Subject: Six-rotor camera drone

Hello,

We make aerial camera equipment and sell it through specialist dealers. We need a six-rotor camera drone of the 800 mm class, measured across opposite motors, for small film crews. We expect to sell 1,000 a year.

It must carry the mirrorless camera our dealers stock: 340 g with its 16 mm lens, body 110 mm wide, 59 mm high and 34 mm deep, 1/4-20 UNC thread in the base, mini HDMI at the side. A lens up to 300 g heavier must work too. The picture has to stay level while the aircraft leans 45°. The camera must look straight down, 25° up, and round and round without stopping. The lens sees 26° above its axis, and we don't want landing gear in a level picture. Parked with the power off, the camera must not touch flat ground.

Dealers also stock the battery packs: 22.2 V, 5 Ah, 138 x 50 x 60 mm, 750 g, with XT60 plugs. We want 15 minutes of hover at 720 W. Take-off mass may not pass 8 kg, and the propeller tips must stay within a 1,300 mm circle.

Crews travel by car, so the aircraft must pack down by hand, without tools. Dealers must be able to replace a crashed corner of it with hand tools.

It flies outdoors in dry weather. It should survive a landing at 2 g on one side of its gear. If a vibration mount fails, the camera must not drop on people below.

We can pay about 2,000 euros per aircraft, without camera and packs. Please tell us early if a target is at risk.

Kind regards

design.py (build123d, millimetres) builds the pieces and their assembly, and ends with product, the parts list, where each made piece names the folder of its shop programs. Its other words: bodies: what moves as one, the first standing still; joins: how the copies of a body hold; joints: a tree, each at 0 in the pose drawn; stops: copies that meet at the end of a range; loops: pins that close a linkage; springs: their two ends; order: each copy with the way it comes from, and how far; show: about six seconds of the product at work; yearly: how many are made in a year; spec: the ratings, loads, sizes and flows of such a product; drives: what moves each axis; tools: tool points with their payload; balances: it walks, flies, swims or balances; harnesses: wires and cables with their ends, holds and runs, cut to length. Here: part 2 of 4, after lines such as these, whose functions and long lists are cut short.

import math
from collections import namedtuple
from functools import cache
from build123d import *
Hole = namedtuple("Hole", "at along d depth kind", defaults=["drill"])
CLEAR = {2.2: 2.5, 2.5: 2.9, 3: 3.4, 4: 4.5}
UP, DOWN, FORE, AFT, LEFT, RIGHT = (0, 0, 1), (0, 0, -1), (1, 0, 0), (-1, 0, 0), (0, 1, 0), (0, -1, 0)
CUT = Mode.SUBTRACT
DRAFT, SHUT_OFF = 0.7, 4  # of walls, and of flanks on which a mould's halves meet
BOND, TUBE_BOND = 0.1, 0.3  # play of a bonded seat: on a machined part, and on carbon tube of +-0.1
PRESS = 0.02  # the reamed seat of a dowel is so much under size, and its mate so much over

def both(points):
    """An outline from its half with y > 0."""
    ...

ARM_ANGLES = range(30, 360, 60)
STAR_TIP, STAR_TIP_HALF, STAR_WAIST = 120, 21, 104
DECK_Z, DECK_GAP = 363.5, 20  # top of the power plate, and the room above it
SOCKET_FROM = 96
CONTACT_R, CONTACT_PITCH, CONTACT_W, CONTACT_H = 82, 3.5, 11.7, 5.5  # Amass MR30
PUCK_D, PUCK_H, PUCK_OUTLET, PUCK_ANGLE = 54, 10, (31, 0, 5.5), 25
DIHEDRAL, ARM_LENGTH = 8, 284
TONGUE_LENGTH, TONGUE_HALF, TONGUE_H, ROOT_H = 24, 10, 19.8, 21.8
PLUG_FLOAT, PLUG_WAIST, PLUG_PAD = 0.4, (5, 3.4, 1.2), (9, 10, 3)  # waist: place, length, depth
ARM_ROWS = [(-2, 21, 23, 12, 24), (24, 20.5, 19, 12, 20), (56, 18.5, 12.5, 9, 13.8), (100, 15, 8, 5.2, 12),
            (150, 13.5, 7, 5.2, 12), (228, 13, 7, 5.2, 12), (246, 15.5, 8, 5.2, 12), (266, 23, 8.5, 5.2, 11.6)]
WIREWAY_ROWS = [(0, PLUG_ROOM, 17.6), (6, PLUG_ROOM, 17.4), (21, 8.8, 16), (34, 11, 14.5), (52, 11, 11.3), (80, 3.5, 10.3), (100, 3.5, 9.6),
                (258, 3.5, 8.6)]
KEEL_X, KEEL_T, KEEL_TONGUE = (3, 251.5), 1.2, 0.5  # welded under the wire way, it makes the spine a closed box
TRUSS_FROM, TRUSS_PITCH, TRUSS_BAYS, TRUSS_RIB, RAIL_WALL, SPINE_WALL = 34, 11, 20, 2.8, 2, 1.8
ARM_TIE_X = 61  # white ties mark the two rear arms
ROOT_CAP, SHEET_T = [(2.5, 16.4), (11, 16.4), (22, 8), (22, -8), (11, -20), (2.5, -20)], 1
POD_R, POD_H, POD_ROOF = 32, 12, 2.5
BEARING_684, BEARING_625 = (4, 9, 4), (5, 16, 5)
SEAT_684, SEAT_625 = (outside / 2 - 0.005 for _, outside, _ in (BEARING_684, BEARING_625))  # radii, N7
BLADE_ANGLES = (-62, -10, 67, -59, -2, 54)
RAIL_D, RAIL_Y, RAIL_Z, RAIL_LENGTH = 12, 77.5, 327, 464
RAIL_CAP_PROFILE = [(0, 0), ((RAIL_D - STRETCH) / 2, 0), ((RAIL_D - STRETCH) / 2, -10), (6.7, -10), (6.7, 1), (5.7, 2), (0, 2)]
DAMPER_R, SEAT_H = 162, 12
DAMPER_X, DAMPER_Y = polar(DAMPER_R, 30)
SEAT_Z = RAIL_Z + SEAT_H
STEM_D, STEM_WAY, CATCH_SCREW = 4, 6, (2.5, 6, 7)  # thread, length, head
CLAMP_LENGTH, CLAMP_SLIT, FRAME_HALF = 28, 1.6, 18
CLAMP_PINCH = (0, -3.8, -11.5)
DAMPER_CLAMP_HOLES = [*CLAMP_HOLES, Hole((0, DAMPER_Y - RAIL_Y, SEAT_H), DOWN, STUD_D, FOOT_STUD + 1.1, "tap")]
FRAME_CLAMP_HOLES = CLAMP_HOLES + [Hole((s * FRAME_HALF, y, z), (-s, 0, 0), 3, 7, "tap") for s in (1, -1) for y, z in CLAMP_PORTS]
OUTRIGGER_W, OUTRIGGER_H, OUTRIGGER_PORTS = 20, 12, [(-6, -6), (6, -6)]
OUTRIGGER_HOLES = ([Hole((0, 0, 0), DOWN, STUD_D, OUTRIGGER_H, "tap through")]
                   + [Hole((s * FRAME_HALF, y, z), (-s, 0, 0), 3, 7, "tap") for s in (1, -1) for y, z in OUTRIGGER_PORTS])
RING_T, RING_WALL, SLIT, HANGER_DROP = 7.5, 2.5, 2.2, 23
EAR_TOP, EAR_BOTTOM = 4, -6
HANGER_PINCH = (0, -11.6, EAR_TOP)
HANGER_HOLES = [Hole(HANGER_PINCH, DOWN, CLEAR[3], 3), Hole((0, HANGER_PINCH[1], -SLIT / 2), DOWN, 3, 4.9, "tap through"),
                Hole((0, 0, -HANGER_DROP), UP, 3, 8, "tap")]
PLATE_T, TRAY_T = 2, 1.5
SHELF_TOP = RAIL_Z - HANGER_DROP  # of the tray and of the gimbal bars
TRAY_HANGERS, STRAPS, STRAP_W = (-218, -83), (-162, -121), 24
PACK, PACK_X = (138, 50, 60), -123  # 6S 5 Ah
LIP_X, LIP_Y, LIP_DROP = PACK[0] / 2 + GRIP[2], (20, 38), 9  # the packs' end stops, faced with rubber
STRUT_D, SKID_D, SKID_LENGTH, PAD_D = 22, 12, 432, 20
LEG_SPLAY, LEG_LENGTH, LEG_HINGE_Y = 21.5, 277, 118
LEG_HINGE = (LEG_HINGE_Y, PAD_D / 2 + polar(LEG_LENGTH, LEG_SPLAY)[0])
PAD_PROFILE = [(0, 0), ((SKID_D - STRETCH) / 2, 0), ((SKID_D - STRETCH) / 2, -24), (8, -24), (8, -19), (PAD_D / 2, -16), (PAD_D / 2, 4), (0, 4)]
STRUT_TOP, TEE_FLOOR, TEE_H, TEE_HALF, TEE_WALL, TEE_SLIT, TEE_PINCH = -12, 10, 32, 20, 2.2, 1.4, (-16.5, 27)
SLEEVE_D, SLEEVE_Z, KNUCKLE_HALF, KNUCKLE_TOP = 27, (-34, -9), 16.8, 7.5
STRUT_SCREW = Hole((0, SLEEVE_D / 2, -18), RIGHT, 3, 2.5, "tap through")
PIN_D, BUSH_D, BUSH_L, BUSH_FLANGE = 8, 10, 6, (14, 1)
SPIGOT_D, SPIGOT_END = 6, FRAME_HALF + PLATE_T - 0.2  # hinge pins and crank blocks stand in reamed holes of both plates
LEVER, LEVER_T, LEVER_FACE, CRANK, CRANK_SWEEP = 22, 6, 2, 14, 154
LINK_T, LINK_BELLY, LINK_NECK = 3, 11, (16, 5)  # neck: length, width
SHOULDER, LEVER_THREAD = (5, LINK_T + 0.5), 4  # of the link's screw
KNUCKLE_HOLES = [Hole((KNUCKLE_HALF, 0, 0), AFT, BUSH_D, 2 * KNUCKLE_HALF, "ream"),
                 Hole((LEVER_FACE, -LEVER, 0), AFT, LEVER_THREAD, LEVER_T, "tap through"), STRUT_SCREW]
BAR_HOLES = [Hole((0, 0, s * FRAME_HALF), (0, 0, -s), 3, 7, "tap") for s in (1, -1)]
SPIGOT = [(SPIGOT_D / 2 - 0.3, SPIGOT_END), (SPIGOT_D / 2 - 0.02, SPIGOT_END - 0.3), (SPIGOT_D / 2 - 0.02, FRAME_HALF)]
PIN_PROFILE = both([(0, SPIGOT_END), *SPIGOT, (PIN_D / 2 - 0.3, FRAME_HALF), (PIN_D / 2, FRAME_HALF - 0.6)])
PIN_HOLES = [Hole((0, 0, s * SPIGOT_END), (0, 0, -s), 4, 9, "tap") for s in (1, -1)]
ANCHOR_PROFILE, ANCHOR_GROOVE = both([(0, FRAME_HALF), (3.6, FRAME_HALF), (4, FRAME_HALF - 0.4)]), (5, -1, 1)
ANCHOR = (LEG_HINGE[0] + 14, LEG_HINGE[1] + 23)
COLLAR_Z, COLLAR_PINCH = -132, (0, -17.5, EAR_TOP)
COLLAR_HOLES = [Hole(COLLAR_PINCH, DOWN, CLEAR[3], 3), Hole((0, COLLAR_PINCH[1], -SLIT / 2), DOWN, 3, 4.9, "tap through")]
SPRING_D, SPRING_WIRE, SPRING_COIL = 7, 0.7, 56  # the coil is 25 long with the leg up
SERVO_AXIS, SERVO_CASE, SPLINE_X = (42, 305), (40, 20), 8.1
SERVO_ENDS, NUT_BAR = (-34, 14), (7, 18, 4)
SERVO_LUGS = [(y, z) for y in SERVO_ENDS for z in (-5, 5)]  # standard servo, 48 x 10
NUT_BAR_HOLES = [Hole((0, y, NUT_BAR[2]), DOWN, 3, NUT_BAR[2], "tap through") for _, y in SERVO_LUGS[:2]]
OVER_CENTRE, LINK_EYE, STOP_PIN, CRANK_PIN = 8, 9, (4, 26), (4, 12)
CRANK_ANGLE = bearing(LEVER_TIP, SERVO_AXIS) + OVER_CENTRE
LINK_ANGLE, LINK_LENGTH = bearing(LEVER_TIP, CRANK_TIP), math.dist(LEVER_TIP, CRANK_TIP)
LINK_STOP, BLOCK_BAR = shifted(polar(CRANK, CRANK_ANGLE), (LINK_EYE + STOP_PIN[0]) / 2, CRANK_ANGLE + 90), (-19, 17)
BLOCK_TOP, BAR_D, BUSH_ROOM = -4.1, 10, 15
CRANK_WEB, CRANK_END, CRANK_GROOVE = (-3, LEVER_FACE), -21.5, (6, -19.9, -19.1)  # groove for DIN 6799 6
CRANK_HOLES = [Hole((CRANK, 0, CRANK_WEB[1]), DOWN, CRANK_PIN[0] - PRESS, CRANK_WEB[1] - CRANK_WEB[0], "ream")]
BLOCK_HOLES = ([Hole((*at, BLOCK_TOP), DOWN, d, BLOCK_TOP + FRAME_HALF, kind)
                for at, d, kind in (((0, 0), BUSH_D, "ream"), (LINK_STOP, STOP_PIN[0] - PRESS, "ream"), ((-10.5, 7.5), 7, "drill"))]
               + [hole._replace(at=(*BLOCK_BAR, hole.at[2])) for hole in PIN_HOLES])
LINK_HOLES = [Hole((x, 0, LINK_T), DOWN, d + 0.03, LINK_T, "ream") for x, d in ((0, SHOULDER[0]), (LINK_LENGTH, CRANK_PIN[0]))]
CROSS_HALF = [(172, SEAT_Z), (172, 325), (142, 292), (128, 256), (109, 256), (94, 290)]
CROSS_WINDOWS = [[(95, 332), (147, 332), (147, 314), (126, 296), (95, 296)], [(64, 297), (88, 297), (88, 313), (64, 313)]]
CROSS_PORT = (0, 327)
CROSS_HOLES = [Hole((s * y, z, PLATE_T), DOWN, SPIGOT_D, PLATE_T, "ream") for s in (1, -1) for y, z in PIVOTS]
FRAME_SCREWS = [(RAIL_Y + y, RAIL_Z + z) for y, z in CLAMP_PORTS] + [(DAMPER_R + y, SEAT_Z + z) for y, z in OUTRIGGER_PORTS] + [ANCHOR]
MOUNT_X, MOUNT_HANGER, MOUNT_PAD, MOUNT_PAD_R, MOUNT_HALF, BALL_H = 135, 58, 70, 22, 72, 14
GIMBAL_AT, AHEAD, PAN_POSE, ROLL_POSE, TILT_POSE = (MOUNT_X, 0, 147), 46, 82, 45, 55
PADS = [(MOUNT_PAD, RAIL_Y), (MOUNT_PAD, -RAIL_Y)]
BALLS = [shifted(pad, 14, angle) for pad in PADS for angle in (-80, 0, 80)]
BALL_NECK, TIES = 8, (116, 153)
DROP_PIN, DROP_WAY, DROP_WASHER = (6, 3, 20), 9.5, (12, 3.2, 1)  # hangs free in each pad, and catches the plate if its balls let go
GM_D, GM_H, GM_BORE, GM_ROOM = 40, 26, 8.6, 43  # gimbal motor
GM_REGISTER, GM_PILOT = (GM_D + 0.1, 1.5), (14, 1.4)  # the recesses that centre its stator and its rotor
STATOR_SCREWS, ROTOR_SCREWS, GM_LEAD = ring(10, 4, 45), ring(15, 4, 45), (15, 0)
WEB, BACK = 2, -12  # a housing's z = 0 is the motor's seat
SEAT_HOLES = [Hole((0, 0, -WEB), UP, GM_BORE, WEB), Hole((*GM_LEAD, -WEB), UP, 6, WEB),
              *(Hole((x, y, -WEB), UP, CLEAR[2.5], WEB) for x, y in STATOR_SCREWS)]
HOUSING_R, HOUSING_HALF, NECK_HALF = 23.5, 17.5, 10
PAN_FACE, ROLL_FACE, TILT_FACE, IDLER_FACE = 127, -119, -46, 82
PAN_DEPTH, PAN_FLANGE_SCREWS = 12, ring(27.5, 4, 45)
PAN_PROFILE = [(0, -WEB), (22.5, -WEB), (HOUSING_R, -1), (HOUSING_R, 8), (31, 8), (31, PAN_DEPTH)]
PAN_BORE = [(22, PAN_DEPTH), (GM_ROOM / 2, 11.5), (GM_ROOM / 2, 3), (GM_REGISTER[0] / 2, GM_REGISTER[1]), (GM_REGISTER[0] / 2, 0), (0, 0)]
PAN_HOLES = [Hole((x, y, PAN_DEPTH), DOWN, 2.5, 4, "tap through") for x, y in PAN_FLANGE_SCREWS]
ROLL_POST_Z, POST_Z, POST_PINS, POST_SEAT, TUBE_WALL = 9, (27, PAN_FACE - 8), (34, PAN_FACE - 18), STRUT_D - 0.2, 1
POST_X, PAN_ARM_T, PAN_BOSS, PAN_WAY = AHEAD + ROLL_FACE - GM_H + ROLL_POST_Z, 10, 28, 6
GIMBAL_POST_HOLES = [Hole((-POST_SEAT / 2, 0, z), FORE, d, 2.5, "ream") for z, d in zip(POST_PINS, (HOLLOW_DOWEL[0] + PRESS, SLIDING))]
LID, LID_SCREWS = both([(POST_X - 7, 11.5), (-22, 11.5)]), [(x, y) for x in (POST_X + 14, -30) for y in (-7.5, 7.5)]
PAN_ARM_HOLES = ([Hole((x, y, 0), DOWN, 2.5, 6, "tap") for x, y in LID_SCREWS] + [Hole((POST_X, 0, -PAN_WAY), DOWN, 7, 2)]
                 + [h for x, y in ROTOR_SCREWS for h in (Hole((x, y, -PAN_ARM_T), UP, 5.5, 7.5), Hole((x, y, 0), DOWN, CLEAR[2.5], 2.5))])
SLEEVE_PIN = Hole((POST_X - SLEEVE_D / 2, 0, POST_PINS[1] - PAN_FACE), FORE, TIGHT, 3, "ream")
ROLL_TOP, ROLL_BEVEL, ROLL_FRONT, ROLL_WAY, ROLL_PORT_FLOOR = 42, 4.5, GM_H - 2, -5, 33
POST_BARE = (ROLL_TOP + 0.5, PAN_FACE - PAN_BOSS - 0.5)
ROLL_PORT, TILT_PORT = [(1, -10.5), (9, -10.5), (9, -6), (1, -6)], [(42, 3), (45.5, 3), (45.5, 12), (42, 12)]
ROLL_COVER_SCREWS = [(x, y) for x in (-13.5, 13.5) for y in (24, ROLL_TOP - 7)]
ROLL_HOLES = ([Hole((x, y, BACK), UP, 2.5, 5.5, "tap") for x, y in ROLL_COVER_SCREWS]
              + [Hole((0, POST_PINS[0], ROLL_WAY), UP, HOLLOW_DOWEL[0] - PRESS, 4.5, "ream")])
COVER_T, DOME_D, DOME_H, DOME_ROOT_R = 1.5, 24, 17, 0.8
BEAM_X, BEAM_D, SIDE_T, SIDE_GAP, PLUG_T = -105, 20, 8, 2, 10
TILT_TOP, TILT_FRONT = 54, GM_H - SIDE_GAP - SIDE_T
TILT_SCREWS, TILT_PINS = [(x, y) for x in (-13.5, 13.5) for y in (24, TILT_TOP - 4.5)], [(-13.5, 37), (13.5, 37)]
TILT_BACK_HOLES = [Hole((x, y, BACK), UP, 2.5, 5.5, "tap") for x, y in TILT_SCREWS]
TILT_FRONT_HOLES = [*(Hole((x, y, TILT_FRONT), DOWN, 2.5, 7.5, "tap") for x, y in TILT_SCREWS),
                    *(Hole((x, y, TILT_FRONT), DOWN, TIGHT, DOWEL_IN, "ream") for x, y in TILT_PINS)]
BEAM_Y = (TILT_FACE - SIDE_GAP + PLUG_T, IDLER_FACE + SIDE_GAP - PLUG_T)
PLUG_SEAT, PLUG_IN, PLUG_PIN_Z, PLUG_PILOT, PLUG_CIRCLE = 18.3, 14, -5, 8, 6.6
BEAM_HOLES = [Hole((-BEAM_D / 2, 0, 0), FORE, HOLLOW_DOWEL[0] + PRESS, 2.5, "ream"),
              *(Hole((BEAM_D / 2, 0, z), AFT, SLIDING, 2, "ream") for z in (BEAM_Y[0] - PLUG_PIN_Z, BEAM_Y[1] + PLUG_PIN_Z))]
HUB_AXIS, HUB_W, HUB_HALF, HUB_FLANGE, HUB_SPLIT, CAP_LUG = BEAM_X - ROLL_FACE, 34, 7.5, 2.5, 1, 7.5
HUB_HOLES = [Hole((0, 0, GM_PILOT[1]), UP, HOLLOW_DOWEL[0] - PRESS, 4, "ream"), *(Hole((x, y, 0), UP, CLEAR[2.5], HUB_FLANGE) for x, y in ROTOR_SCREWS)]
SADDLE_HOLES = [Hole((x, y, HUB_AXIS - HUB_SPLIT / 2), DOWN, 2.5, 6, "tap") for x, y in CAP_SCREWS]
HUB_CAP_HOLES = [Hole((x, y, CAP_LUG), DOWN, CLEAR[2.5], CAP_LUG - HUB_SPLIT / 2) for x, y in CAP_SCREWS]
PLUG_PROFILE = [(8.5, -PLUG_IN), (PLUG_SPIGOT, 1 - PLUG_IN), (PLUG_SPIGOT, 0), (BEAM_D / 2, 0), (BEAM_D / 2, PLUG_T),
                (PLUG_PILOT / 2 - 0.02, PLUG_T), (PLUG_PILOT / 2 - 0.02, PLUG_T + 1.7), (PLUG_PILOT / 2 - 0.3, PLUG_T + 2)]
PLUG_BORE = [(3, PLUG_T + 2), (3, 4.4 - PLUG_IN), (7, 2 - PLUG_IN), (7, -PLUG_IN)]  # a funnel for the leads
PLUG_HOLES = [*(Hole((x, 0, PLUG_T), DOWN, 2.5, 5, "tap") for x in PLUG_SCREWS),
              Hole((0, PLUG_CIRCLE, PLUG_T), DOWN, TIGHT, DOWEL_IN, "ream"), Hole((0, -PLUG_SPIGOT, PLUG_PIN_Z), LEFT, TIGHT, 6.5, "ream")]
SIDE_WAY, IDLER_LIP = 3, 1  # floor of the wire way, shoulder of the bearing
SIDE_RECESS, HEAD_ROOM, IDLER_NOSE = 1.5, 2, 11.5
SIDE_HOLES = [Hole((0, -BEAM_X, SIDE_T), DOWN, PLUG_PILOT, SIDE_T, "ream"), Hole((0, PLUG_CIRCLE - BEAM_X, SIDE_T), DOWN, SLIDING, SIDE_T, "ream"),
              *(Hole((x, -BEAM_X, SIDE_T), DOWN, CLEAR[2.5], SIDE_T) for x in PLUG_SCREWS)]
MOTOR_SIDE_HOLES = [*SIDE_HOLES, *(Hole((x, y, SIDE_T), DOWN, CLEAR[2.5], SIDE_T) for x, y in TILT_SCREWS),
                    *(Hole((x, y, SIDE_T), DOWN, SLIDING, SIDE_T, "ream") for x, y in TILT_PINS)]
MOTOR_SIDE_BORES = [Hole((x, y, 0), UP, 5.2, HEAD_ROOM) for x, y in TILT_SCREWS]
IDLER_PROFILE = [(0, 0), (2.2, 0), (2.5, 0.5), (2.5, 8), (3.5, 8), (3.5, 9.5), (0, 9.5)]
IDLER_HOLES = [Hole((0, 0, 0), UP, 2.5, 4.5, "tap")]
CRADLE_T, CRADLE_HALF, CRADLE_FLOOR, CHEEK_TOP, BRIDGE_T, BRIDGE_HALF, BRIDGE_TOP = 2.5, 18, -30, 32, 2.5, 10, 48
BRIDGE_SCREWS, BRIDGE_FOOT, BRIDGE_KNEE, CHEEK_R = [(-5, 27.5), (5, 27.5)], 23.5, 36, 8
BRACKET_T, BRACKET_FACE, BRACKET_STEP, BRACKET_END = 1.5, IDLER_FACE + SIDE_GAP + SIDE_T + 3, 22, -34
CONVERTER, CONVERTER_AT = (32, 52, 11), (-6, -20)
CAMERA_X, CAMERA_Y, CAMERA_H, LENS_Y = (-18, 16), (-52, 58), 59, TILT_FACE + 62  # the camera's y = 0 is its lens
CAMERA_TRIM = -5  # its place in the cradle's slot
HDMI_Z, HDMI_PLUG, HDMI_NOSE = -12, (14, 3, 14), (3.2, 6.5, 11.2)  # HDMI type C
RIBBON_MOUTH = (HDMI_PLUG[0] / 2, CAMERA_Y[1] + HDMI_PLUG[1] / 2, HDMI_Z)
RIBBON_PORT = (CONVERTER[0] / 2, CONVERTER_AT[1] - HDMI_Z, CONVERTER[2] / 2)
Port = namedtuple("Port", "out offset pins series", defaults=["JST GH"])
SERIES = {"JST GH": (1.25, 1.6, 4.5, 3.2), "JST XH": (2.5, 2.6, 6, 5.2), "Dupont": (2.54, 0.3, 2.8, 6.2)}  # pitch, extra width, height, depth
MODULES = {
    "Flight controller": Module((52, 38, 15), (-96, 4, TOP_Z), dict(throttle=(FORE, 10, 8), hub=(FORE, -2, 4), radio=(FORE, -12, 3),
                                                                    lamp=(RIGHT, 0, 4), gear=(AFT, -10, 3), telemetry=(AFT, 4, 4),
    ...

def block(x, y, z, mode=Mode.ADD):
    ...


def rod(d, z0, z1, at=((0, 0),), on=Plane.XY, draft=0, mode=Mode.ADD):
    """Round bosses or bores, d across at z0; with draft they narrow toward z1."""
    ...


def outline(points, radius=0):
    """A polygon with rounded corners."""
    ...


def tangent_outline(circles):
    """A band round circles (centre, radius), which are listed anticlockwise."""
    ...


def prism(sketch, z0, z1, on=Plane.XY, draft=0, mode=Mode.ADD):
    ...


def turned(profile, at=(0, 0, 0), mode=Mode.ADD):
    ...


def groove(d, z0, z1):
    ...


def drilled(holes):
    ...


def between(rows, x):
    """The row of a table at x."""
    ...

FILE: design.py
def clamp_section(bore=RAIL_D):
    """The extrusion of damper clamps and frame clamps: an eye under a flat seat."""
    with BuildSketch() as section:
        Circle(RAIL_D / 2 + RING_WALL)
        Polygon((-11.5, SEAT_H), (-11.5, 4), (-7, 0), (7, 0), (11.5, 4), (11.5, SEAT_H), align=None)
        Polygon((CLAMP_PINCH[1], 0), (CLAMP_PINCH[1], -15), (5.8, -15), (5.8, 0), align=None)
        fillet(section.vertices(), 0.8)
        Circle(bore / 2, mode=CUT)
    return section.sketch


def rail_clamp(half, holes):
    with BuildPart() as clamp:
        prism(clamp_section(), -half, half, on=Plane.YZ)
        block((-half, half), (-CLAMP_SLIT / 2, CLAMP_SLIT / 2), (-20, 0), CUT)
        drilled(holes)
    return clamp.part


def make_damper_clamp():
    return rail_clamp(CLAMP_LENGTH / 2, DAMPER_CLAMP_HOLES)


def make_frame_clamp():
    return rail_clamp(FRAME_HALF, FRAME_CLAMP_HOLES)


def make_outrigger():
    with BuildPart() as bar:
        block((-FRAME_HALF, FRAME_HALF), (-OUTRIGGER_W / 2, OUTRIGGER_W / 2), (-OUTRIGGER_H, 0))
        drilled(OUTRIGGER_HOLES)
    return bar.part


def pinch_ring(bore, pinch, stem=0):
    """A slit eye with two ears for the screw at pinch, and a stem below it."""
    with BuildSketch() as eye:
        Circle(bore / 2 + RING_WALL)
        Polygon((0, EAR_TOP), (pinch[1] - 4, EAR_TOP), (pinch[1] - 4, EAR_BOTTOM), (0, EAR_BOTTOM), align=None)
        if stem:
            Rectangle(9, stem, align=(Align.CENTER, Align.MAX))
            Polygon((0, 0), (-7, EAR_BOTTOM), (-4.5, -10), (0, -10), align=None)
        fillet(eye.vertices(), 1.6)
        Circle(bore / 2, mode=CUT)
        Rectangle(30, SLIT, align=(Align.MAX, Align.CENTER), mode=CUT)
    return eye.sketch


def make_hanger():
    with BuildPart() as hanger:
        prism(pinch_ring(RAIL_D, HANGER_PINCH, HANGER_DROP), -RING_T / 2, RING_T / 2, on=Plane.YZ)
        drilled(HANGER_HOLES)
    return hanger.part


def make_rail_cap():
    with BuildPart() as cap:
        turned(RAIL_CAP_PROFILE)
    return cap.part


def tray_plan():
    """The tray's flat face, notched for its two rear lips."""
    rear, front = TRAY_HANGERS
    half, ear, fold = PACK[1], RAIL_Y + 7, LIP_X - TRAY_T
    with BuildSketch() as plan:
        add(outline(both([(rear - 9, ear), (rear + 8, ear), (rear + 20, half), (front - 20, half), (front - 8, ear), (front + 8, ear),
                          (front + 20, half), (PACK_X + fold - 2, half)]), 3))
        with Locations((PACK_X, 0)), GridLocations(40, 44, 3, 2):
            RectangleRounded(30, 36, 5, mode=CUT)
        with Locations((PACK_X - fold - 10, 0)), GridLocations(1, sum(LIP_Y), 1, 2):
            RectangleRounded(24, LIP_Y[1] - LIP_Y[0] + 6, 1, mode=CUT)
        with Locations(*((x, s * RAIL_Y) for x in TRAY_HANGERS for s in (1, -1))):
            Circle(CLEAR[3] / 2, mode=CUT)
    return plan.sketch


def make_battery_tray():
    lip = [(LIP_X - 8, TRAY_T / 2), (LIP_X + TRAY_T / 2, TRAY_T / 2), (LIP_X + TRAY_T / 2, -LIP_DROP)]
    with BuildPart() as tray:
        extrude(tray_plan(), TRAY_T)
        for end in (1, -1):
            for side in (1, -1):
                prism(bent_strip([(PACK_X + end * x, z) for x, z in lip], TRAY_T), side * LIP_Y[0], side * LIP_Y[1], on=Plane.XZ)
    return tray.part


def make_cross_plate():
    """Drawn flat: x is across the aircraft and y its height. Each of the two carries one servo, and the other one's crank block."""
    across, height = SERVO_AXIS
    with BuildPart() as plate:
        extrude(outline([*CROSS_HALF, *((-y, z) for y, z in reversed(CROSS_HALF))], 4), PLATE_T)
        for side in (1, -1):
            for window in CROSS_WINDOWS:
                prism(outline([(side * y, z) for y, z in window], 4), 0, PLATE_T, mode=CUT)
            rod(RAIL_D + 0.5, 0, PLATE_T, [(side * RAIL_Y, RAIL_Z)], mode=CUT)
            rod(CLEAR[3], 0, PLATE_T, [(side * y, z) for y, z in FRAME_SCREWS], mode=CUT)
        with BuildSketch():
            with Locations((across - 10, height)):
                RectangleRounded(SERVO_CASE[0] + 0.6, SERVO_CASE[1] + 0.6, 1.6)
            with Locations(CROSS_PORT):  # the web over the servo stays whole: it carries the link's thrust past the window
                SlotOverall(26, 12)
            with Locations((-across - LINK_STOP[0], height + LINK_STOP[1])):  # the stop pin clocks the block
                SlotOverall(5, STOP_PIN[0] + 0.1, rotation=90)
        extrude(amount=PLATE_T, mode=CUT)
        rod(CLEAR[3], 0, PLATE_T, [(across + y, height + z) for y, z in SERVO_LUGS], mode=CUT)
        rod(BUSH_ROOM, 0, PLATE_T, [(-across, height)], mode=CUT)
        drilled(CROSS_HOLES)
    return plate.part


# Legs

def make_knuckle():
    with BuildPart() as knuckle:
        with BuildSketch(Plane.XY.offset(SLEEVE_Z[1])) as head:
            Rectangle(2 * KNUCKLE_HALF, 16)
            with Locations((LEVER_FACE, 0)):
                Rectangle(LEVER_T, LEVER + 5, align=Align.MAX)
            fillet(head.vertices().filter_by(lambda v: abs(v.X) < LEVER_T and v.Y > -LEVER), 4.2)
            fillet(head.vertices().filter_by(lambda v: abs(v.X) > 16 or v.Y < -LEVER), 1.5)
        extrude(amount=KNUCKLE_TOP - SLEEVE_Z[1])
        rod(SLEEVE_D, *SLEEVE_Z)
        rod(STRUT_D + TUBE_BOND, SLEEVE_Z[0], STRUT_TOP, mode=CUT)
        drilled(KNUCKLE_HOLES)
    return knuckle.part


def make_hinge_pin():
    with BuildPart() as pin:
        turned(PIN_PROFILE)
        drilled(PIN_HOLES)
    return pin.part


def make_anchor_bar():
    with BuildPart() as bar:
        turned(ANCHOR_PROFILE)
        groove(*ANCHOR_GROOVE)
        drilled(BAR_HOLES)
    return bar.part


def make_crank_block():
    with BuildPart() as bracket:
        with BuildSketch(Plane.XY.offset(-FRAME_HALF)):
            add(tangent_outline([((0, 0), BUSH_ROOM / 2), (BLOCK_BAR, BAR_D / 2 + 0.5), (LINK_STOP, STOP_PIN[0] + 0.5)]))
        extrude(amount=BLOCK_TOP + FRAME_HALF)
        turned(both([(0, SPIGOT_END), *SPIGOT, (BAR_D / 2, FRAME_HALF)]), (*BLOCK_BAR, 0))
        drilled(BLOCK_HOLES)
    return bracket.part


def make_leg_crank():
    with BuildPart() as crank:
        rod(PIN_D, CRANK_END, CRANK_WEB[0])
        chamfer(crank.edges().sort_by(Axis.Z)[0], 0.4)
        groove(*CRANK_GROOVE)
        prism(tangent_outline([((0, 0), 6), ((CRANK, 0), LINK_EYE / 2 - 0.3)]), *CRANK_WEB)
        drilled(CRANK_HOLES)
    return crank.part


def make_leg_link():
    neck, half = LINK_NECK[0], LINK_NECK[1] / 2
    shank = both([(0, half), (neck, half), (LINK_LENGTH / 2, LINK_BELLY / 2), (LINK_LENGTH - neck, half), (LINK_LENGTH, half)])
    with BuildPart() as link:
        with BuildSketch() as plan:
            add(outline(shank))
            with Locations((0, 0), (LINK_LENGTH, 0)):
                Circle(LINK_EYE / 2)
            fillet(plan.vertices().filter_by(lambda v: abs(v.Y) > 1), 4)
        extrude(amount=LINK_T)
        drilled(LINK_HOLES)
    return link.part


def make_servo_retainer():
    width, length, thickness = NUT_BAR
    with BuildPart() as bar:
        with BuildSketch():
            RectangleRounded(width, length, 2)
        extrude(amount=thickness)
        drilled(NUT_BAR_HOLES)
    return bar.part


def make_spring_collar():
    with BuildPart() as collar:
        prism(pinch_ring(STRUT_D, COLLAR_PINCH), -RING_T / 2, RING_T / 2, on=Plane.YZ)
        drilled(COLLAR_HOLES)
    return collar.part


def tee_socket(bore=STRUT_D, draft=0):
    """The strut's seat in the tee, with the slit."""
    floor = bore / 2 - (TEE_H - TEE_FLOOR) * math.tan(math.radians(draft))
    with BuildPart() as room:
        turned([(0, 2), (5, 2), (STRUT_D / 2 - 1.2, TEE_FLOOR), (floor, TEE_FLOOR), (bore / 2, TEE_H), (0, TEE_H)])
        prism(outline(both([(-24, TEE_SLIT / 2 + 0.1), (0, TEE_SLIT / 2 + 0.1)])), TEE_H, 16, draft=DRAFT)
    return room.part


def tee_bore(stock, draft):
    """The radius of the skid's bore, in the middle and at its mouths."""
    mouth = (SKID_D + TUBE_BOND - stock) / 2
    return mouth - TEE_HALF * math.tan(math.radians(draft)), mouth


def make_tee(stock=0, draft=0):
    """With stock and draft: as moulded, before its seats are bored."""
    sleeve, cross = STRUT_D / 2 + TEE_WALL, SKID_D / 2 + TEE_WALL
    with BuildPart() as tee:
        turned([(0, 0), (cross - 0.6, 0), (sleeve, TEE_FLOOR - 1), (sleeve, TEE_H), (0, TEE_H)])
        rod(2 * cross, -TEE_HALF, TEE_HALF, on=Plane.YZ)
        ear = outline([(TEE_PINCH[0] + x, TEE_PINCH[1] + z) for x, z in both([(-4.2, 4.2), (7, 4.2)])], 2)
        for face in (4, -4):
            prism(ear, 0, face, on=Plane.XZ, draft=2)
        add(tee_socket(STRUT_D - stock, draft), mode=CUT)
        for end in (TEE_HALF, -TEE_HALF):
            rod(2 * tee_bore(stock, draft)[1], end, 0, on=Plane.YZ, draft=draft, mode=CUT)
        rod(CLEAR[3], -4, 4, [TEE_PINCH], on=Plane.XZ, mode=CUT)
    return tee.part


def make_skid_pad():
    with BuildPart() as pad:
        turned(PAD_PROFILE)
        fillet(pad.edges().filter_by(GeomType.CIRCLE).sort_by(Axis.Z)[-1], 6)
    return pad.part


# Gimbal

def make_gimbal_bar():
    with BuildPart() as bar:
        with BuildSketch() as plan:
            with Locations((MOUNT_HANGER + 5, 0)):
                Rectangle(14, 2 * RAIL_Y)
            with Locations(*PADS):
                Circle(MOUNT_PAD_R)
            fillet(plan.vertices().filter_by(lambda v: abs(v.Y) < RAIL_Y - 1), 6)
        extrude(amount=PLATE_T)
        rod(BALL_NECK, 0, PLATE_T, BALLS, mode=CUT)
        rod(CLEAR[3], 0, PLATE_T, [*PADS, (MOUNT_HANGER, RAIL_Y), (MOUNT_HANGER, -RAIL_Y)], mode=CUT)
    return bar.part


def make_gimbal_plate():
    with BuildPart() as plate:
        with BuildSketch() as plan:
            Polygon(*both([(-44, 30), (-MOUNT_PAD, 62), (-MOUNT_PAD, MOUNT_HALF), (MOUNT_PAD, MOUNT_HALF), (MOUNT_PAD, 62), (44, 30)])[::-1], align=None)
            with GridLocations(2 * MOUNT_PAD, 2 * RAIL_Y, 2, 2):
                Circle(MOUNT_PAD_R)
            fillet(plan.vertices().filter_by(lambda v: abs(v.Y) < RAIL_Y - 1), 4)
            with Locations(*((x - MOUNT_X, 37.6 - MOUNT_HALF) for x in TIES)):
                SlotOverall(9, 3.4, mode=CUT)
            with GridLocations(1, 104, 1, 2):
                RectangleRounded(40, 20, 8, mode=CUT)
        extrude(amount=PLATE_T)
        rod(GM_ROOM, 0, PLATE_T, mode=CUT)
        rod(CLEAR[2.5], 0, PLATE_T, PAN_FLANGE_SCREWS, mode=CUT)
        for d, places in ((BALL_NECK, BALLS), (DROP_WAY, PADS)):
            rod(d, 0, PLATE_T, [(s * x, y) for s in (1, -1) for x, y in places], mode=CUT)
    return plate.part


def make_pan_housing():
    with BuildPart() as housing:
        turned(PAN_PROFILE + PAN_BORE)
        drilled(SEAT_HOLES + PAN_HOLES)
    return housing.part


def make_pan_arm():
    """z = 0 is the pan motor's face."""
    with BuildPart() as arm:
        with BuildSketch() as plan:
            Circle(GM_D / 2)
            Rectangle(-POST_X, 24, align=(Align.MAX, Align.CENTER))
            with Locations((POST_X, 0)):
                Circle(SLEEVE_D / 2)
            fillet(plan.vertices().filter_by(lambda v: abs(v.Y) > 1), 8)
        extrude(amount=-PAN_ARM_T)
        rod(SLEEVE_D, -PAN_BOSS, 0, [(POST_X, 0)])
        rod(POST_SEAT, -PAN_BOSS, POST_Z[1] - PAN_FACE, [(POST_X, 0)], mode=CUT)
        rod(GM_PILOT[0], -GM_PILOT[1], 0, mode=CUT)
        with BuildSketch():  # wire way
            with Locations((POST_X / 2, 0)):
                SlotCenterToCenter(-POST_X, 9)
        extrude(amount=-PAN_WAY, mode=CUT)
        drilled([*PAN_ARM_HOLES, SLEEVE_PIN])
    return arm.part


def make_pan_lid():
    with BuildPart() as lid:
        extrude(outline(LID, 4), SHEET_T)
        rod(CLEAR[2.5], 0, SHEET_T, LID_SCREWS, mode=CUT)
    return lid.part


def make_gimbal_post():
    with BuildPart() as post:
        rod(POST_SEAT - BOND, *POST_Z)
        rod(STRUT_D, *POST_BARE)
        rod(STRUT_D - 2 * TUBE_WALL, *POST_Z, mode=CUT)
        drilled(GIMBAL_POST_HOLES)
    return post.part


def keyhole(top, bevel=0):
    """A motor housing's outline: round about the motor, with a straight neck up to top."""
    with BuildSketch() as shape:
        Circle(HOUSING_R)
        Rectangle(2 * HOUSING_HALF, top, align=(Align.CENTER, Align.MIN))
        fillet(shape.vertices().filter_by(lambda v: 1 < v.Y < top - 1), 8)
        if bevel:
            chamfer(shape.vertices().group_by(Axis.Y)[-1], bevel)
        else:
            fillet(shape.vertices().group_by(Axis.Y)[-1], 3)
    return shape.sketch


def motor_rooms(front):
    """The motor's room with its register, and the driver's behind the web."""
    rod(GM_ROOM, GM_REGISTER[1], front, mode=CUT)
    rod(GM_REGISTER[0], 0, GM_REGISTER[1], mode=CUT)
    rod(GM_ROOM, BACK, -WEB, mode=CUT)
    drilled(SEAT_HOLES)


def neck_pocket(start, end):
    return outline([(-NECK_HALF, start), (NECK_HALF, start), (NECK_HALF, end), (-NECK_HALF, end)], 5.5)


def make_roll_housing():
    with BuildPart() as housing:
        prism(keyhole(ROLL_TOP, ROLL_BEVEL), BACK, ROLL_FRONT)
        motor_rooms(ROLL_FRONT)
        prism(neck_pocket(0, ROLL_TOP - 2.5), BACK, ROLL_WAY, mode=CUT)
        rod(POST_SEAT, -ROLL_TOP, -POST_Z[0], [(0, ROLL_POST_Z)], on=Plane.XZ, mode=CUT)
        prism(outline(ROLL_PORT, 1.6), -ROLL_TOP, -ROLL_PORT_FLOOR, on=Plane.XZ, mode=CUT)
        drilled(ROLL_HOLES)
    return housing.part


def make_roll_cover():
    with BuildPart() as cover:
        extrude(keyhole(ROLL_TOP, ROLL_BEVEL), COVER_T)
        rod(CLEAR[2.5], 0, COVER_T, ROLL_COVER_SCREWS, mode=CUT)
    return cover.part


def make_roll_hub():
    """An open saddle: the finished yoke is laid in it, over the hollow dowel that passes the slip ring's leads."""
    with BuildPart() as hub:
        rod(GM_D - 2, 0, HUB_FLANGE)
        prism(outline(both([(-HUB_HALF, HUB_W / 2), (HUB_HALF, HUB_W / 2)]), 2), HUB_FLANGE, HUB_AXIS - HUB_SPLIT / 2)
        rod(BEAM_D, -HUB_HALF, HUB_HALF, [(0, HUB_AXIS)], on=Plane.YZ, mode=CUT)
        rod(GM_PILOT[0], 0, GM_PILOT[1], mode=CUT)
        drilled(HUB_HOLES + SADDLE_HOLES)
    return hub.part


def make_hub_cap():
    """z = 0 is the beam's axis."""
    with BuildPart() as cap:
        with BuildSketch(Plane.YZ) as section:
            Circle(BEAM_D / 2 + RING_WALL)
            Rectangle(HUB_W, 2 * CAP_LUG)
            fillet(section.vertices().filter_by(lambda v: abs(v.X) < HUB_W / 2 - 1), 2.6)
            Circle(BEAM_D / 2, mode=CUT)
        extrude(amount=HUB_HALF, both=True)
        split(bisect_by=Plane.XY.offset(HUB_SPLIT / 2))
        drilled(HUB_CAP_HOLES)
    return cap.part

def make_roll_beam():
    with BuildPart() as beam:
        rod(BEAM_D, *BEAM_Y)
        rod(BEAM_D - 2 * TUBE_WALL, *BEAM_Y, mode=CUT)
        for end, inward in zip(BEAM_Y, (1, -1)):
            rod(PLUG_SEAT, end, end + inward * (PLUG_IN + 1), mode=CUT)
        drilled(BEAM_HOLES)
    return beam.part


def make_beam_plug():
    with BuildPart() as plug:
        turned(PLUG_PROFILE + PLUG_BORE)
        drilled(PLUG_HOLES)
    return plug.part


def make_motor_side_arm():
    """In both arms of the yoke y runs back from the tilt axis to the beam, and z outward."""
    with BuildPart() as arm:
        with BuildSketch() as plan:
            Circle(HOUSING_R)
            Polygon(*((x, y) for y, x in both([(0, HOUSING_HALF), (62, HOUSING_HALF), (80, BEAM_D / 2), (-BEAM_X, BEAM_D / 2)])), align=None)
            fillet(plan.vertices().filter_by(lambda v: 1 < v.Y < 90), 8)
            with Locations((0, -BEAM_X)):
                Circle(BEAM_D / 2)
            Circle(GM_ROOM / 2, mode=CUT)
        extrude(amount=SIDE_T)
        with BuildSketch(Plane.XY.offset(SIDE_WAY)):
            SlotCenterPoint((0, 71), (0, -BEAM_X), PLUG_PILOT)
            add(neck_pocket(25, TILT_TOP - 3))
        extrude(amount=SIDE_T, mode=CUT)
        prism(neck_pocket(25, 70), 0, SIDE_RECESS, mode=CUT)
        drilled(MOTOR_SIDE_HOLES + MOTOR_SIDE_BORES)
    return arm.part


def make_idler_side_arm():
    """Left solid, against the weight of the tilt drive."""
    with BuildPart() as arm:
        extrude(tangent_outline([((0, 0), IDLER_NOSE), ((0, -BEAM_X), BEAM_D / 2)]), SIDE_T)
        rod(2 * SEAT_625, IDLER_LIP, SIDE_T, mode=CUT)
        rod(BEARING_625[1] - 2, 0, IDLER_LIP, mode=CUT)
        drilled(SIDE_HOLES)
    return arm.part


def make_tilt_housing():
    with BuildPart() as housing:
        prism(keyhole(TILT_TOP), BACK, TILT_FRONT)
        motor_rooms(TILT_FRONT)
        for start, floor in ((0, -WEB), (25, TILT_FRONT)):
            prism(neck_pocket(start, TILT_TOP - 3), BACK, floor, mode=CUT)
        prism(outline(TILT_PORT, 1.6), -HOUSING_HALF, 0, on=Plane.YZ, mode=CUT)
        drilled(TILT_BACK_HOLES + TILT_FRONT_HOLES)
    return housing.part


def make_tilt_cover():
    """z = 0 lies on the housing; the dome gives room to the slip ring's leads."""
    with BuildPart() as cover:
        extrude(keyhole(TILT_TOP), COVER_T)
        rod(DOME_D, 0, DOME_H, draft=1.5)
        fillet(cover.edges().group_by(Axis.Z)[-1], 2)
        rod(DOME_D - 2 * COVER_T, 0, DOME_H - COVER_T, draft=1.5, mode=CUT)
        fillet(cover.edges().filter_by(lambda e: abs(e.center().Z - DOME_H + COVER_T) < 0.01), 0.8)
        for z, radius in ((COVER_T, DOME_ROOT_R), (0, DOME_ROOT_R + COVER_T)):  # an even wall round the dome's root
            rims = cover.edges().filter_by(GeomType.CIRCLE).filter_by(lambda e: (e.arc_center - Vector(0, 0, z)).length < 0.01)
            fillet(rims.sort_by(SortBy.RADIUS)[0], radius)
        rod(CLEAR[2.5], 0, COVER_T, TILT_SCREWS, mode=CUT)
    return cover.part


def make_idler_pin():
    with BuildPart() as pin:
        turned(IDLER_PROFILE)
        drilled(IDLER_HOLES)
    return pin.part


def bent_strip(path, t):
    """The edge view of a strip along the middle line path, bent at an inside radius of one thickness."""
    with BuildSketch() as strip:
        with BuildLine():
            FilletPolyline(*path, radius=1.5 * t)
        trace(line_width=t)
    return strip.sketch


CRADLE_PATH = [(TILT_FACE + CRADLE_T / 2, CHEEK_TOP), (TILT_FACE + CRADLE_T / 2, CRADLE_FLOOR - CRADLE_T / 2),
               (IDLER_FACE - CRADLE_T / 2, CRADLE_FLOOR - CRADLE_T / 2), (IDLER_FACE - CRADLE_T / 2, CHEEK_TOP)]
BRIDGE_ENDS = (TILT_FACE + CRADLE_T + BRIDGE_T / 2, IDLER_FACE - CRADLE_T - BRIDGE_T / 2)
BRIDGE_LEG = [(0, BRIDGE_FOOT), (0, BRIDGE_KNEE), (BRIDGE_TOP - BRIDGE_KNEE, BRIDGE_TOP)]
BRIDGE_PATH = [(BRIDGE_ENDS[0] + y, z) for y, z in BRIDGE_LEG] + [(BRIDGE_ENDS[1] - y, z) for y, z in reversed(BRIDGE_LEG)]
BRIDGE_HOLES = [Hole((x, y - s * BRIDGE_T / 2, z), (0, s, 0), 2.5, BRIDGE_T, "tap through")
                for y, s in zip(BRIDGE_ENDS, (1, -1)) for x, z in BRIDGE_SCREWS]
MOTOR_CHEEK_HOLES = [(0, 0, GM_PILOT[0] + 0.1), *((x, z, CLEAR[2.5]) for x, z in ROTOR_SCREWS + BRIDGE_SCREWS)]
IDLER_CHEEK_HOLES = [(x, z, CLEAR[2.5]) for x, z in [(0, 0), *BRIDGE_SCREWS]]
CAMERA_SLOT = (18, 6.6)  # for a 1/4-20 UNC screw; the camera slides in it to balance
BRACKET_PATH = [(IDLER_FACE + BRACKET_T / 2, CHEEK_TOP), (IDLER_FACE + BRACKET_T / 2, BRACKET_STEP),
                (BRACKET_FACE - BRACKET_T / 2, BRACKET_STEP), (BRACKET_FACE - BRACKET_T / 2, BRACKET_END)]
BRACKET_HOLES = [Hole((x, IDLER_FACE, z), LEFT, CLEAR[2.5], BRACKET_T) for x, z in BRIDGE_SCREWS]


def make_cradle():
    with BuildPart() as cradle:
        extrude(Plane.YZ * bent_strip(CRADLE_PATH, CRADLE_T), CRADLE_HALF, both=True)
        fillet(cradle.edges().filter_by(Axis.Y).group_by(Axis.Z)[-1], CHEEK_R)
        drilled([Hole((x, TILT_FACE, z), LEFT, d, CRADLE_T) for x, z, d in MOTOR_CHEEK_HOLES])
        drilled([Hole((x, IDLER_FACE, z), RIGHT, d, CRADLE_T) for x, z, d in IDLER_CHEEK_HOLES])
        with BuildSketch(Plane.XY.offset(CRADLE_FLOOR)):
            with Locations((0, LENS_Y)):
                SlotOverall(*CAMERA_SLOT)
        extrude(amount=-CRADLE_T, mode=CUT)
    return cradle.part


def make_cradle_bridge():
    with BuildPart() as bridge:
        extrude(Plane.YZ * bent_strip(BRIDGE_PATH, BRIDGE_T), BRIDGE_HALF, both=True)
        drilled(BRIDGE_HOLES)
    return bridge.part


def make_converter_bracket():
    with BuildPart() as bracket:
        extrude(Plane.YZ * bent_strip(BRACKET_PATH, BRACKET_T), BRIDGE_HALF, both=True)
        # Notched at the rear, to clear the idler arm when the camera looks 45 degrees up
        block((-BRIDGE_HALF - 1, -2.5), (IDLER_FACE - 1, BRACKET_FACE + 1), (BRACKET_STEP - 4, BRACKET_STEP + 2.5), CUT)
        drilled(BRACKET_HOLES)
    return bracket.part


# Bought parts

@cache
def make_screw(d, length):
    """ISO 7380 button head."""
    head, height, key = {2.5: (4.7, 1.4, 1.5), 3: (5.7, 1.65, 2), 4: (7.6, 2.2, 2.5)}[d]
    with BuildPart() as screw:
        turned([(0, -length), (0.38 * d, -length), (d / 2, 0.12 * d - length), (d / 2, 0), (head / 2, 0), (head / 2, 0.25),
                (0.38 * head, 0.7 * height), (0.24 * head, height), (0, height)])
        with BuildSketch(Plane.XY.offset(height)):
            RegularPolygon(key / 2, 6, major_radius=False)
        extrude(amount=-1, mode=CUT)
    return screw.part


def make_sunk_screw(d, length):
    """ISO 10642 countersunk head."""
    with BuildPart() as screw:
        turned([(0, -length), (0.38 * d, -length), (d / 2, 0.12 * d - length), (d / 2, -0.62 * d), (1.12 * d, 0), (0, 0)])
        with BuildSketch():
            RegularPolygon(d / 3, 6, major_radius=False)
        extrude(amount=-1.2, mode=CUT)
    return screw.part


@cache
def make_tapping_screw(d, length):
    head, height = {2.2: (4.2, 1.8), 2.9: (5.5, 2.4)}[d]
    with BuildPart() as screw:
        turned([(0, -length), (0.1 * d, -length), (d / 2, 0.8 * d - length), (d / 2, 0), (head / 2, 0), (head / 2, 0.55 * height),
                (head / 3, height), (0, height)])
        with BuildSketch(Plane.XY.offset(height)):
            Rectangle(d, 0.6)
            Rectangle(0.6, d)
        extrude(amount=-1, mode=CUT)
    return screw.part


def make_shoulder_screw():
    d, length = SHOULDER
    with BuildPart() as screw:
        rod(8, 0, 4)
        rod(d - 0.04, -length, 0)
        rod(LEVER_THREAD, -length - LEVER_T, -length)
        with BuildSketch(Plane.XY.offset(4)):
            RegularPolygon(1.25, 6, major_radius=False)
        extrude(amount=-1.5, mode=CUT)
    return screw.part


@cache
def make_knob_bolt():
    with BuildPart() as bolt:
        with BuildSketch():
            RegularPolygon(3.5, 6, major_radius=False)
        extrude(amount=2.8)
        rod(4, -30, 0)
    return bolt.part


def make_catch_screw():
    d, length, head = CATCH_SCREW
    with BuildPart() as screw:
        rod(head, 0, 1)
        rod(d, -length, 0)
        with BuildSketch(Plane.XY.offset(1)):
            RegularPolygon(0.75, 6, major_radius=False)
        extrude(amount=-0.9, mode=CUT)
    return screw.part


@cache
def make_dowel(d, length):
    with BuildPart() as dowel:
        rod(d, 0, length)
        chamfer(dowel.edges().filter_by(GeomType.CIRCLE), d / 10)
    return dowel.part


def make_camera_screw():
    with BuildPart() as screw:
        rod(13, 0, 3)
        rod(6.35, -7, 0)
        block((-7, 7), (-0.6, 0.6), (1.5, 3), CUT)
    return screw.part


def make_lock_nut():
    with BuildPart() as nut:
        with BuildSketch():
            RegularPolygon(2.75, 6, major_radius=False)
        extrude(amount=2.4)
        rod(5.2, 2.4, 4, draft=14)
        rod(3, 0, 4, mode=CUT)
    return nut.part


def make_tube(d, bore, length):
    """Carbon tubes and rods, spacers, shims and bearing rings."""
    with BuildPart() as tube:
        rod(d, 0, length)
        if bore:
            rod(bore, 0, length, mode=CUT)
    return tube.part


def make_inner_ring(bore, outside, width):
    return make_tube(bore + 0.32 * (outside - bore), bore, width)


def make_outer_ring(bore, outside, width):
    """With its balls and shields."""
    with BuildPart() as race:
        rod(outside, 0, width)
        rod(bore + 0.32 * (outside - bore) + 0.06, 0, width, mode=CUT)
        for z in (0, width - 0.3):
            rod(outside - 0.25 * (outside - bore), z, z + 0.3, mode=CUT)
    return race.part


def make_clip(seat, d, thickness):
    """DIN 6799."""
    with BuildPart() as clip:
        with BuildSketch():
            Circle(d / 2)
            Circle(seat / 2, mode=CUT)
            Polygon(*both([(0, 0.38 * seat), (0.57 * d, 0.56 * seat)])[::-1], align=None, mode=CUT)
        extrude(amount=thickness)
    return clip.part


def make_strut():
    """Bought cut to length, with the hole for the knuckle's screw."""
    with BuildPart() as strut:
        add(make_tube(STRUT_D, STRUT_D - 2, LEG_LENGTH + STRUT_TOP - TEE_FLOOR))
        rod(3.1, 0, STRUT_D, [(STRUT_SCREW.at[2] + LEG_LENGTH - TEE_FLOOR, 0)], on=Plane.ZX, mode=CUT)
    return strut.part


def make_bush():
    bore, seat, (flange, t) = PIN_D / 2 + 0.025, BUSH_D / 2 + 0.02, BUSH_FLANGE
    with BuildPart() as bush:
        turned([(bore, -BUSH_L), (seat - 0.3, -BUSH_L), (seat, 0.5 - BUSH_L), (seat, 0), (flange / 2, 0), (flange / 2, t), (bore, t)])
    return bush.part


def make_arm_plug():
    """x = 0 is the mouth of its socket."""
    place, length, depth = PLUG_WAIST
    with BuildPart() as plug:
        block((0, 10), (-CONTACT_W / 2, CONTACT_W / 2), (0.1, CONTACT_H + 0.1))
        with Locations((place, CONTACT_W / 2), (place, -CONTACT_W / 2)):
            Box(length, 2 * depth, 3 * CONTACT_H, mode=CUT)
        block((-6, 0), (-5, 5), (1, CONTACT_H - 0.9))
    return plug.part


def make_pad(length, width, thickness):
    with BuildPart() as pad:
        Box(length, width, thickness, align=(Align.CENTER, Align.CENTER, Align.MIN))
    return pad.part


def make_arm_contact():
    with BuildPart() as contact:
        block((CONTACT_R - 2, SOCKET_FROM), (-CONTACT_W / 2, CONTACT_W / 2), (0, CONTACT_H))
        block((SOCKET_FROM - 6.2, SOCKET_FROM), (-5.1, 5.1), (0.9, CONTACT_H - 0.8), CUT)
    return contact.part


def make_battery():
    with BuildPart() as pack:
        Box(*PACK, align=(Align.CENTER, Align.CENTER, Align.MAX))
        fillet(pack.edges(), 3)
    return pack.part


def make_band(width, t, y, z, buckle):
    """A strap or cable tie round the rectangle y, z."""
    with BuildPart() as band:
        prism(outline([(y[0] - t, z[0] - t), (y[1] + t, z[0] - t), (y[1] + t, z[1] + t), (y[0] - t, z[1] + t)], t), -width / 2, width / 2, on=Plane.YZ)
        block((-width, width), y, z, CUT)
        block((-width / 2 - 1, width / 2 + 1), (y[0] - t - 2, y[0] - t), (buckle, buckle + 5))
    return band.part


def make_arm_tie():
    _, w, h, s, top = between(ARM_ROWS, ARM_TIE_X - 2.4)
    keel = between(WIREWAY_ROWS, ARM_TIE_X - 2.4)[1] + SPINE_WALL
    section = outline([(-w, 0), (-keel, -KEEL_T), (keel, -KEEL_T), (w, 0), (w, h), (s, top), (-s, top), (-w, h)])
    with BuildPart() as tie:
        with BuildSketch(Plane.YZ.offset(ARM_TIE_X)):
            add(section)
            offset(amount=1.1)
            with Locations((w + 2.5, h / 2)):
                Rectangle(4, 6)
            add(section, mode=CUT)
        extrude(amount=2.4, both=True)
    return tie.part


def make_servo():
    """x = 0 is the middle of the gear frame; the output points toward it."""
    length, width = SERVO_CASE
    lug = FRAME_HALF + PLATE_T
    with BuildPart() as servo:
        prism(outline(both([(10 - length, width / 2), (10, width / 2)]), 1.5), 11, 49, on=Plane.YZ)
        block((lug, lug + 2.5), (3 - length, 17), (-9, 9))
        rod(4, lug, lug + 2.5, SERVO_LUGS, on=Plane.YZ, mode=CUT)
        rod(6.06, 11, 19, on=Plane.YZ, mode=CUT)
    return servo.part


def make_servo_spline():
    with BuildPart() as spline:
        rod(6, SPLINE_X, 19, on=Plane.YZ)  # 25 teeth
        rod(3, SPLINE_X, SPLINE_X + 7, on=Plane.YZ, mode=CUT)
    return spline.part


def make_servo_crank():
    face = LEVER_FACE + SHOULDER[1]
    with BuildPart() as crank:
        with BuildSketch(Plane.YZ.offset(face)):
            Circle(6)
            SlotCenterPoint((CRANK / 2, 0), (CRANK + 1, 0), 7.6)
            with Locations((CRANK, 0)):
                SlotCenterToCenter(2, CRANK_PIN[0] + 0.1, mode=CUT)
        extrude(amount=4.5)
        rod(9, face, 10.8, on=Plane.YZ)
        for d, start, end in ((6, face, SPLINE_X - 0.8), (3.2, face, SPLINE_X), (6, SPLINE_X, 11)):
            rod(d, start, end, on=Plane.YZ, mode=CUT)
    return crank.part


def make_leg_spring(length):
    """z = 0 is the collar's screw; the long hook reaches up to the anchor bar."""
    eye, hook = (3 + SPRING_WIRE) / 2, (ANCHOR_GROOVE[0] + SPRING_WIRE) / 2
    with BuildPart() as spring:
        with Locations(Plane.YZ.shift_origin((0, 0, length))):
            Torus(hook, SPRING_WIRE / 2)
        split(bisect_by=Plane.XY.offset(length - 0.3))
        with Locations(Plane.YZ):
            Torus(eye, SPRING_WIRE / 2)
        rod(SPRING_D, 10, 10 + SPRING_COIL)
        rod(SPRING_D - 2 * SPRING_WIRE, 10, 10 + SPRING_COIL, mode=CUT)
        block((-SPRING_WIRE / 2, SPRING_WIRE / 2), (-0.5, hook), (10, 10 + SPRING_WIRE))
        rod(SPRING_WIRE - 0.1, eye, 10.5)
        rod(SPRING_WIRE - 0.1, 9 + SPRING_COIL, length, [(0, hook)])
    return spring.part


def make_gimbal_ball():
    seat = BALL_H / 2
    half = [(2, seat + PLATE_T + 2), (6, seat + PLATE_T + 2), (6, seat + PLATE_T), (BALL_NECK / 2, seat + PLATE_T),
            (BALL_NECK / 2, seat), (5.5, seat), (7.5, 3.5), (8, 0)]
    with BuildPart() as ball:
        turned([*both(half), (2, -6), (5, 0), (2, 6)])
    return ball.part


def make_gimbal_stator():
    with BuildPart() as stator:
        rod(GM_D, 0, 6)
        rod(GM_D - 6.1, 6, GM_H - 4.5)
        rod(GM_BORE, 0, GM_H, mode=CUT)
        rod(2.5, 0, 5, STATOR_SCREWS, mode=CUT)
    return stator.part


def make_gimbal_rotor():
    with BuildPart() as rotor:
        rod(GM_D, 6.3, GM_H)
        rod(GM_PILOT[0] - 0.04, GM_H, GM_H + GM_PILOT[1] - 0.2)
        chamfer(rotor.edges().sort_by(Axis.Z)[-1], 0.3)
        rod(GM_D - 6, 6.3, GM_H - 4.5, mode=CUT)
        rod(GM_BORE, 0, GM_H + GM_PILOT[1], mode=CUT)
        rod(2.5, GM_H - 4.5, GM_H, ROTOR_SCREWS, mode=CUT)
    return rotor.part


def make_slip_ring():
    with BuildPart() as case:
        rod(GM_BORE - BOND, -WEB, 14)
        rod(5.06, 2, 14, mode=CUT)
    return case.part


def make_slip_ring_rotor():
    with BuildPart() as rotor:
        rod(5, 2, GM_H - 4.4)
        rod(GM_BORE - BOND, GM_H - 4.4, GM_H - 2)
    return rotor.part


def make_small_board(length, width):
    """A bought driver or sensor board with its chip."""
    with BuildPart() as board:
        extrude(outline(both([(-length / 2, width / 2), (length / 2, width / 2)]), 1.5), 1.6)
        block((-2.5, 2.5), (-2.5, 2.5), (1.6, 2.6))
    return board.part


def hdmi_nose(mode=Mode.ADD):
    """The plug's shell, or the socket, whose springs grip it."""
    grip = PRESS if mode == CUT else 0
    with Locations((0, CAMERA_Y[1], HDMI_Z)):
        Box(HDMI_NOSE[0] - grip, HDMI_NOSE[1], HDMI_NOSE[2] - grip, align=(Align.CENTER, Align.MAX, Align.CENTER), mode=mode)


def make_camera():
    top, back, right = CRADLE_FLOOR + CAMERA_H, CAMERA_X[0], CAMERA_Y[0]
    with BuildPart() as camera:
        block(CAMERA_X, CAMERA_Y, (CRADLE_FLOOR, top))
        fillet(camera.edges(), 3)
        prism(outline([(5, right + 1), (29, right + 1), (29, right + 20), (5, right + 20)], 7), CRADLE_FLOOR + 1, top - 6)  # grip
        rod(8, top - 6, top - 4, [(22, right + 10.5)])  # shutter button
        for d, end in ((57, 26), (55, 44), (48, 50)):
            rod(d, CAMERA_X[1] - 4, end, on=Plane.YZ)
        rod(38, 46, 50, on=Plane.YZ, mode=CUT)
        prism(outline(both([(-48, 24), (32, 24)]), 2), back - 3.4, back, on=Plane.YZ)  # display
        rod(14, top, top + 2.5, [(-7, -34), (-7, -16)])  # dials
        prism(outline([(-14, -4), (8, -4), (8, 16), (-14, 16)], 1.5), top, top + 2)  # accessory shoe
        rod(17, back - 1.5, back, [(44, -6)], on=Plane.YZ)
        rod(6, back - 2.2, back, [(44, z) for z in (-21, -6, 9)], on=Plane.YZ)  # buttons
        rod(6.35, CRADLE_FLOOR, CRADLE_FLOOR + 6.5, mode=CUT)
        hdmi_nose(mode=CUT)
    return camera.part


def make_camera_screen():
    with BuildPart() as screen:
        prism(outline(both([(-45, 21), (29, 21)]), 1), CAMERA_X[0] - 4, CAMERA_X[0] - 3.4, on=Plane.YZ)
    return screen.part


def ribbon_socket(mouth):
    prism(outline(both([(-5.5, 0.5), (5.5, 0.5)])), -3.2, 0, on=mouth, mode=CUT)


def make_hdmi_plug():
    with BuildPart() as plug:
        with Locations((0, CAMERA_Y[1], HDMI_Z)):
            Box(*HDMI_PLUG, align=(Align.CENTER, Align.MIN, Align.CENTER))
        hdmi_nose()
        ribbon_socket(Plane(RIBBON_MOUTH, UP, FORE))
    return plug.part


def make_case(length, width, height):
    with BuildPart() as case:
        Box(length, width, height, align=(Align.CENTER, Align.CENTER, Align.MIN))
        fillet(case.edges().filter_by(Axis.Z), 2)
        chamfer(case.edges().group_by(Axis.Z)[-1], 0.6)
    return case.part


def make_video_converter():
    with BuildPart() as converter:
        add(make_case(*CONVERTER))
        ribbon_socket(Plane(RIBBON_PORT, LEFT, FORE))
    return converter.part


def port_plane(name, port):
    """The mouth of a module's socket: z points out, x along the pins."""
    size, _, ports = MODULES[name]
    out, offset, *_ = ports[port]
    row = Vector(UP).cross(Vector(out))
    return Plane(Vector(out[0] * size[0], out[1] * size[1], size[2]) / 2 + row * offset, row, out)


def make_module(name):
    size, _, ports = MODULES[name]
    with BuildPart() as module:
        add(make_case(*size))
        for port, row in ports.items():
            pitch, extra, height, depth = SERIES[Port(*row).series]
            half = (pitch * Port(*row).pins + extra) / 2
            prism(outline(both([(-half, height / 2), (half, height / 2)])), -depth, 0, on=port_plane(name, port), mode=CUT)
        if name == "Flight controller":  # cooling ribs
            with Locations((-10, 0, size[2])), GridLocations(1, 6, 1, 6):
                Box(26, 3, 2, mode=CUT)
            with Locations(*((-16, s * size[1] / 2, z) for s in (1, -1) for z in (5, 10))):
                Box(14, 2, 2.5, mode=CUT)
        if name == "Telemetry radio":  # stub aerial
            rod(12, -size[0] / 2, -size[0] / 2 - 24, [(0, 7)], on=Plane.YZ, draft=2)
    return module.part


def make_aerial():
    with BuildPart() as aerial:
        block((-6, 6), (-6, 6), (0, 4))
        prism(outline([(-2, 3), (2, 3), (21, 23), (19, 25)]), -5, 5, on=Plane.XZ)
    return aerial.part


def make_gps_puck():
    with BuildPart() as puck:
        turned([(0, 0), (PUCK_D / 2 - 3, 0), (PUCK_D / 2, 3), (PUCK_D / 2, 6.5), (PUCK_D / 2 - 9, PUCK_H), (0, PUCK_H)])
        fillet(puck.edges().filter_by(GeomType.CIRCLE).filter_by(lambda e: e.center().Z > 1), 2.5)
        rod(8.6, PUCK_D / 2 - 10, PUCK_OUTLET[0], [PUCK_OUTLET[1:]], on=Plane.YZ, draft=4)
    return puck.part


# Where the copies stand

def facing(at, way):
    """A place whose z points that way: a screw's head, a cap's closed end."""
    return Plane(at, z_dir=way).location


def within(frames, *places):
    return [frame * place for frame in frames for place in places]


def spots(points, z, way=UP):
    return [facing((x, y, z), way) for x, y in points]


def by_sense(frames, z, t):
    """A flat piece at each arm, turned over where the rotor turns anticlockwise."""
    return [frame * Pos(0, 0, z + k % 2 * t) * Rot(180 * (k % 2), 0, 0) for k, frame in enumerate(frames)]


def point(frame, *at):
    return [round(v, 3) for v in (frame * Pos(*at)).position]


def heading(frame, way):
    return [round(v, 6) for v in (frame * Pos(way)).position - frame.position]


HOME = Location()
SPOKES = [Rot(0, 0, angle) for angle in ARM_ANGLES]
ROOTS = within(SPOKES, Pos(STAR_TIP, 0, DECK_Z + (DECK_GAP - TONGUE_H) / 2))
ARMS = within(ROOTS, Rot(0, -DIHEDRAL, 0))
PODS = within(ARMS, Pos(ARM_LENGTH, 0, 0))
MOTORS = within(PODS, Pos(0, 0, POD_H))
ROTORS = [motor * Rot(0, 0, blade - arm) for motor, blade, arm in zip(MOTORS, BLADE_ANGLES, ARM_ANGLES)]
DAMPERS = within(SPOKES, Pos(DAMPER_R, 0, SEAT_Z))
KNOBS = within(ROOTS, Pos(DAMPER_R - STAR_TIP, 0, ROOT_H) * Rot(0, 0, -90))
SIDES = [HOME, Rot(0, 0, 180)]
ACROSS = Plane.YZ.location
LEGS = within(SIDES, Pos(0, *LEG_HINGE) * Rot(LEG_SPLAY, 0, 0))
TEES = within(LEGS, Pos(0, 0, -LEG_LENGTH))
TEES[1] *= Rot(0, 0, 180)  # both pinch screws aft
COLLARS = within(LEGS, Plane((0, 0, COLLAR_Z), UP, FORE).location)
SERVOS = within(SIDES, Pos(0, *SERVO_AXIS))
BLOCKS = within(SERVOS, ACROSS)
CRANKS = within(BLOCKS, Rot(0, 0, CRANK_ANGLE))
SPRING_EYE = Vector(point(COLLARS[0], 0, COLLAR_PINCH[1], 0))
SPRING_SPAN = Vector(0, *ANCHOR) - SPRING_EYE
FRAME_CLAMPS = within(SIDES, Pos(0, RAIL_Y, RAIL_Z) * Rot(0, 0, 180))
DAMPER_CLAMPS = within(SIDES, Pos(DAMPER_X, RAIL_Y, RAIL_Z), Pos(-DAMPER_X, RAIL_Y, RAIL_Z))
HANGERS = [Pos(x, 0, 0) * side * Pos(0, RAIL_Y, RAIL_Z) for x in (*TRAY_HANGERS, MOUNT_X - MOUNT_HANGER, MOUNT_X + MOUNT_HANGER) for side in SIDES]
BARS = [Pos(MOUNT_X, 0, SHELF_TOP - PLATE_T) * side for side in SIDES]
PAN = Pos(GIMBAL_AT) * Rot(0, 0, PAN_POSE)
HEAD = PAN * Pos(AHEAD, 0, 0)
ROLL = HEAD * Rot(ROLL_POSE, 0, 0)
TILT = ROLL * Rot(0, TILT_POSE, 0)
LENS = TILT * Pos(CAMERA_TRIM, LENS_Y, 0)
SEATS = [Plane((0, 0, PAN_FACE + GM_H), FORE, DOWN).location, Plane((ROLL_FACE - GM_H, 0, 0), LEFT, FORE).location,
         Plane((0, TILT_FACE - GM_H, 0), DOWN, LEFT).location]
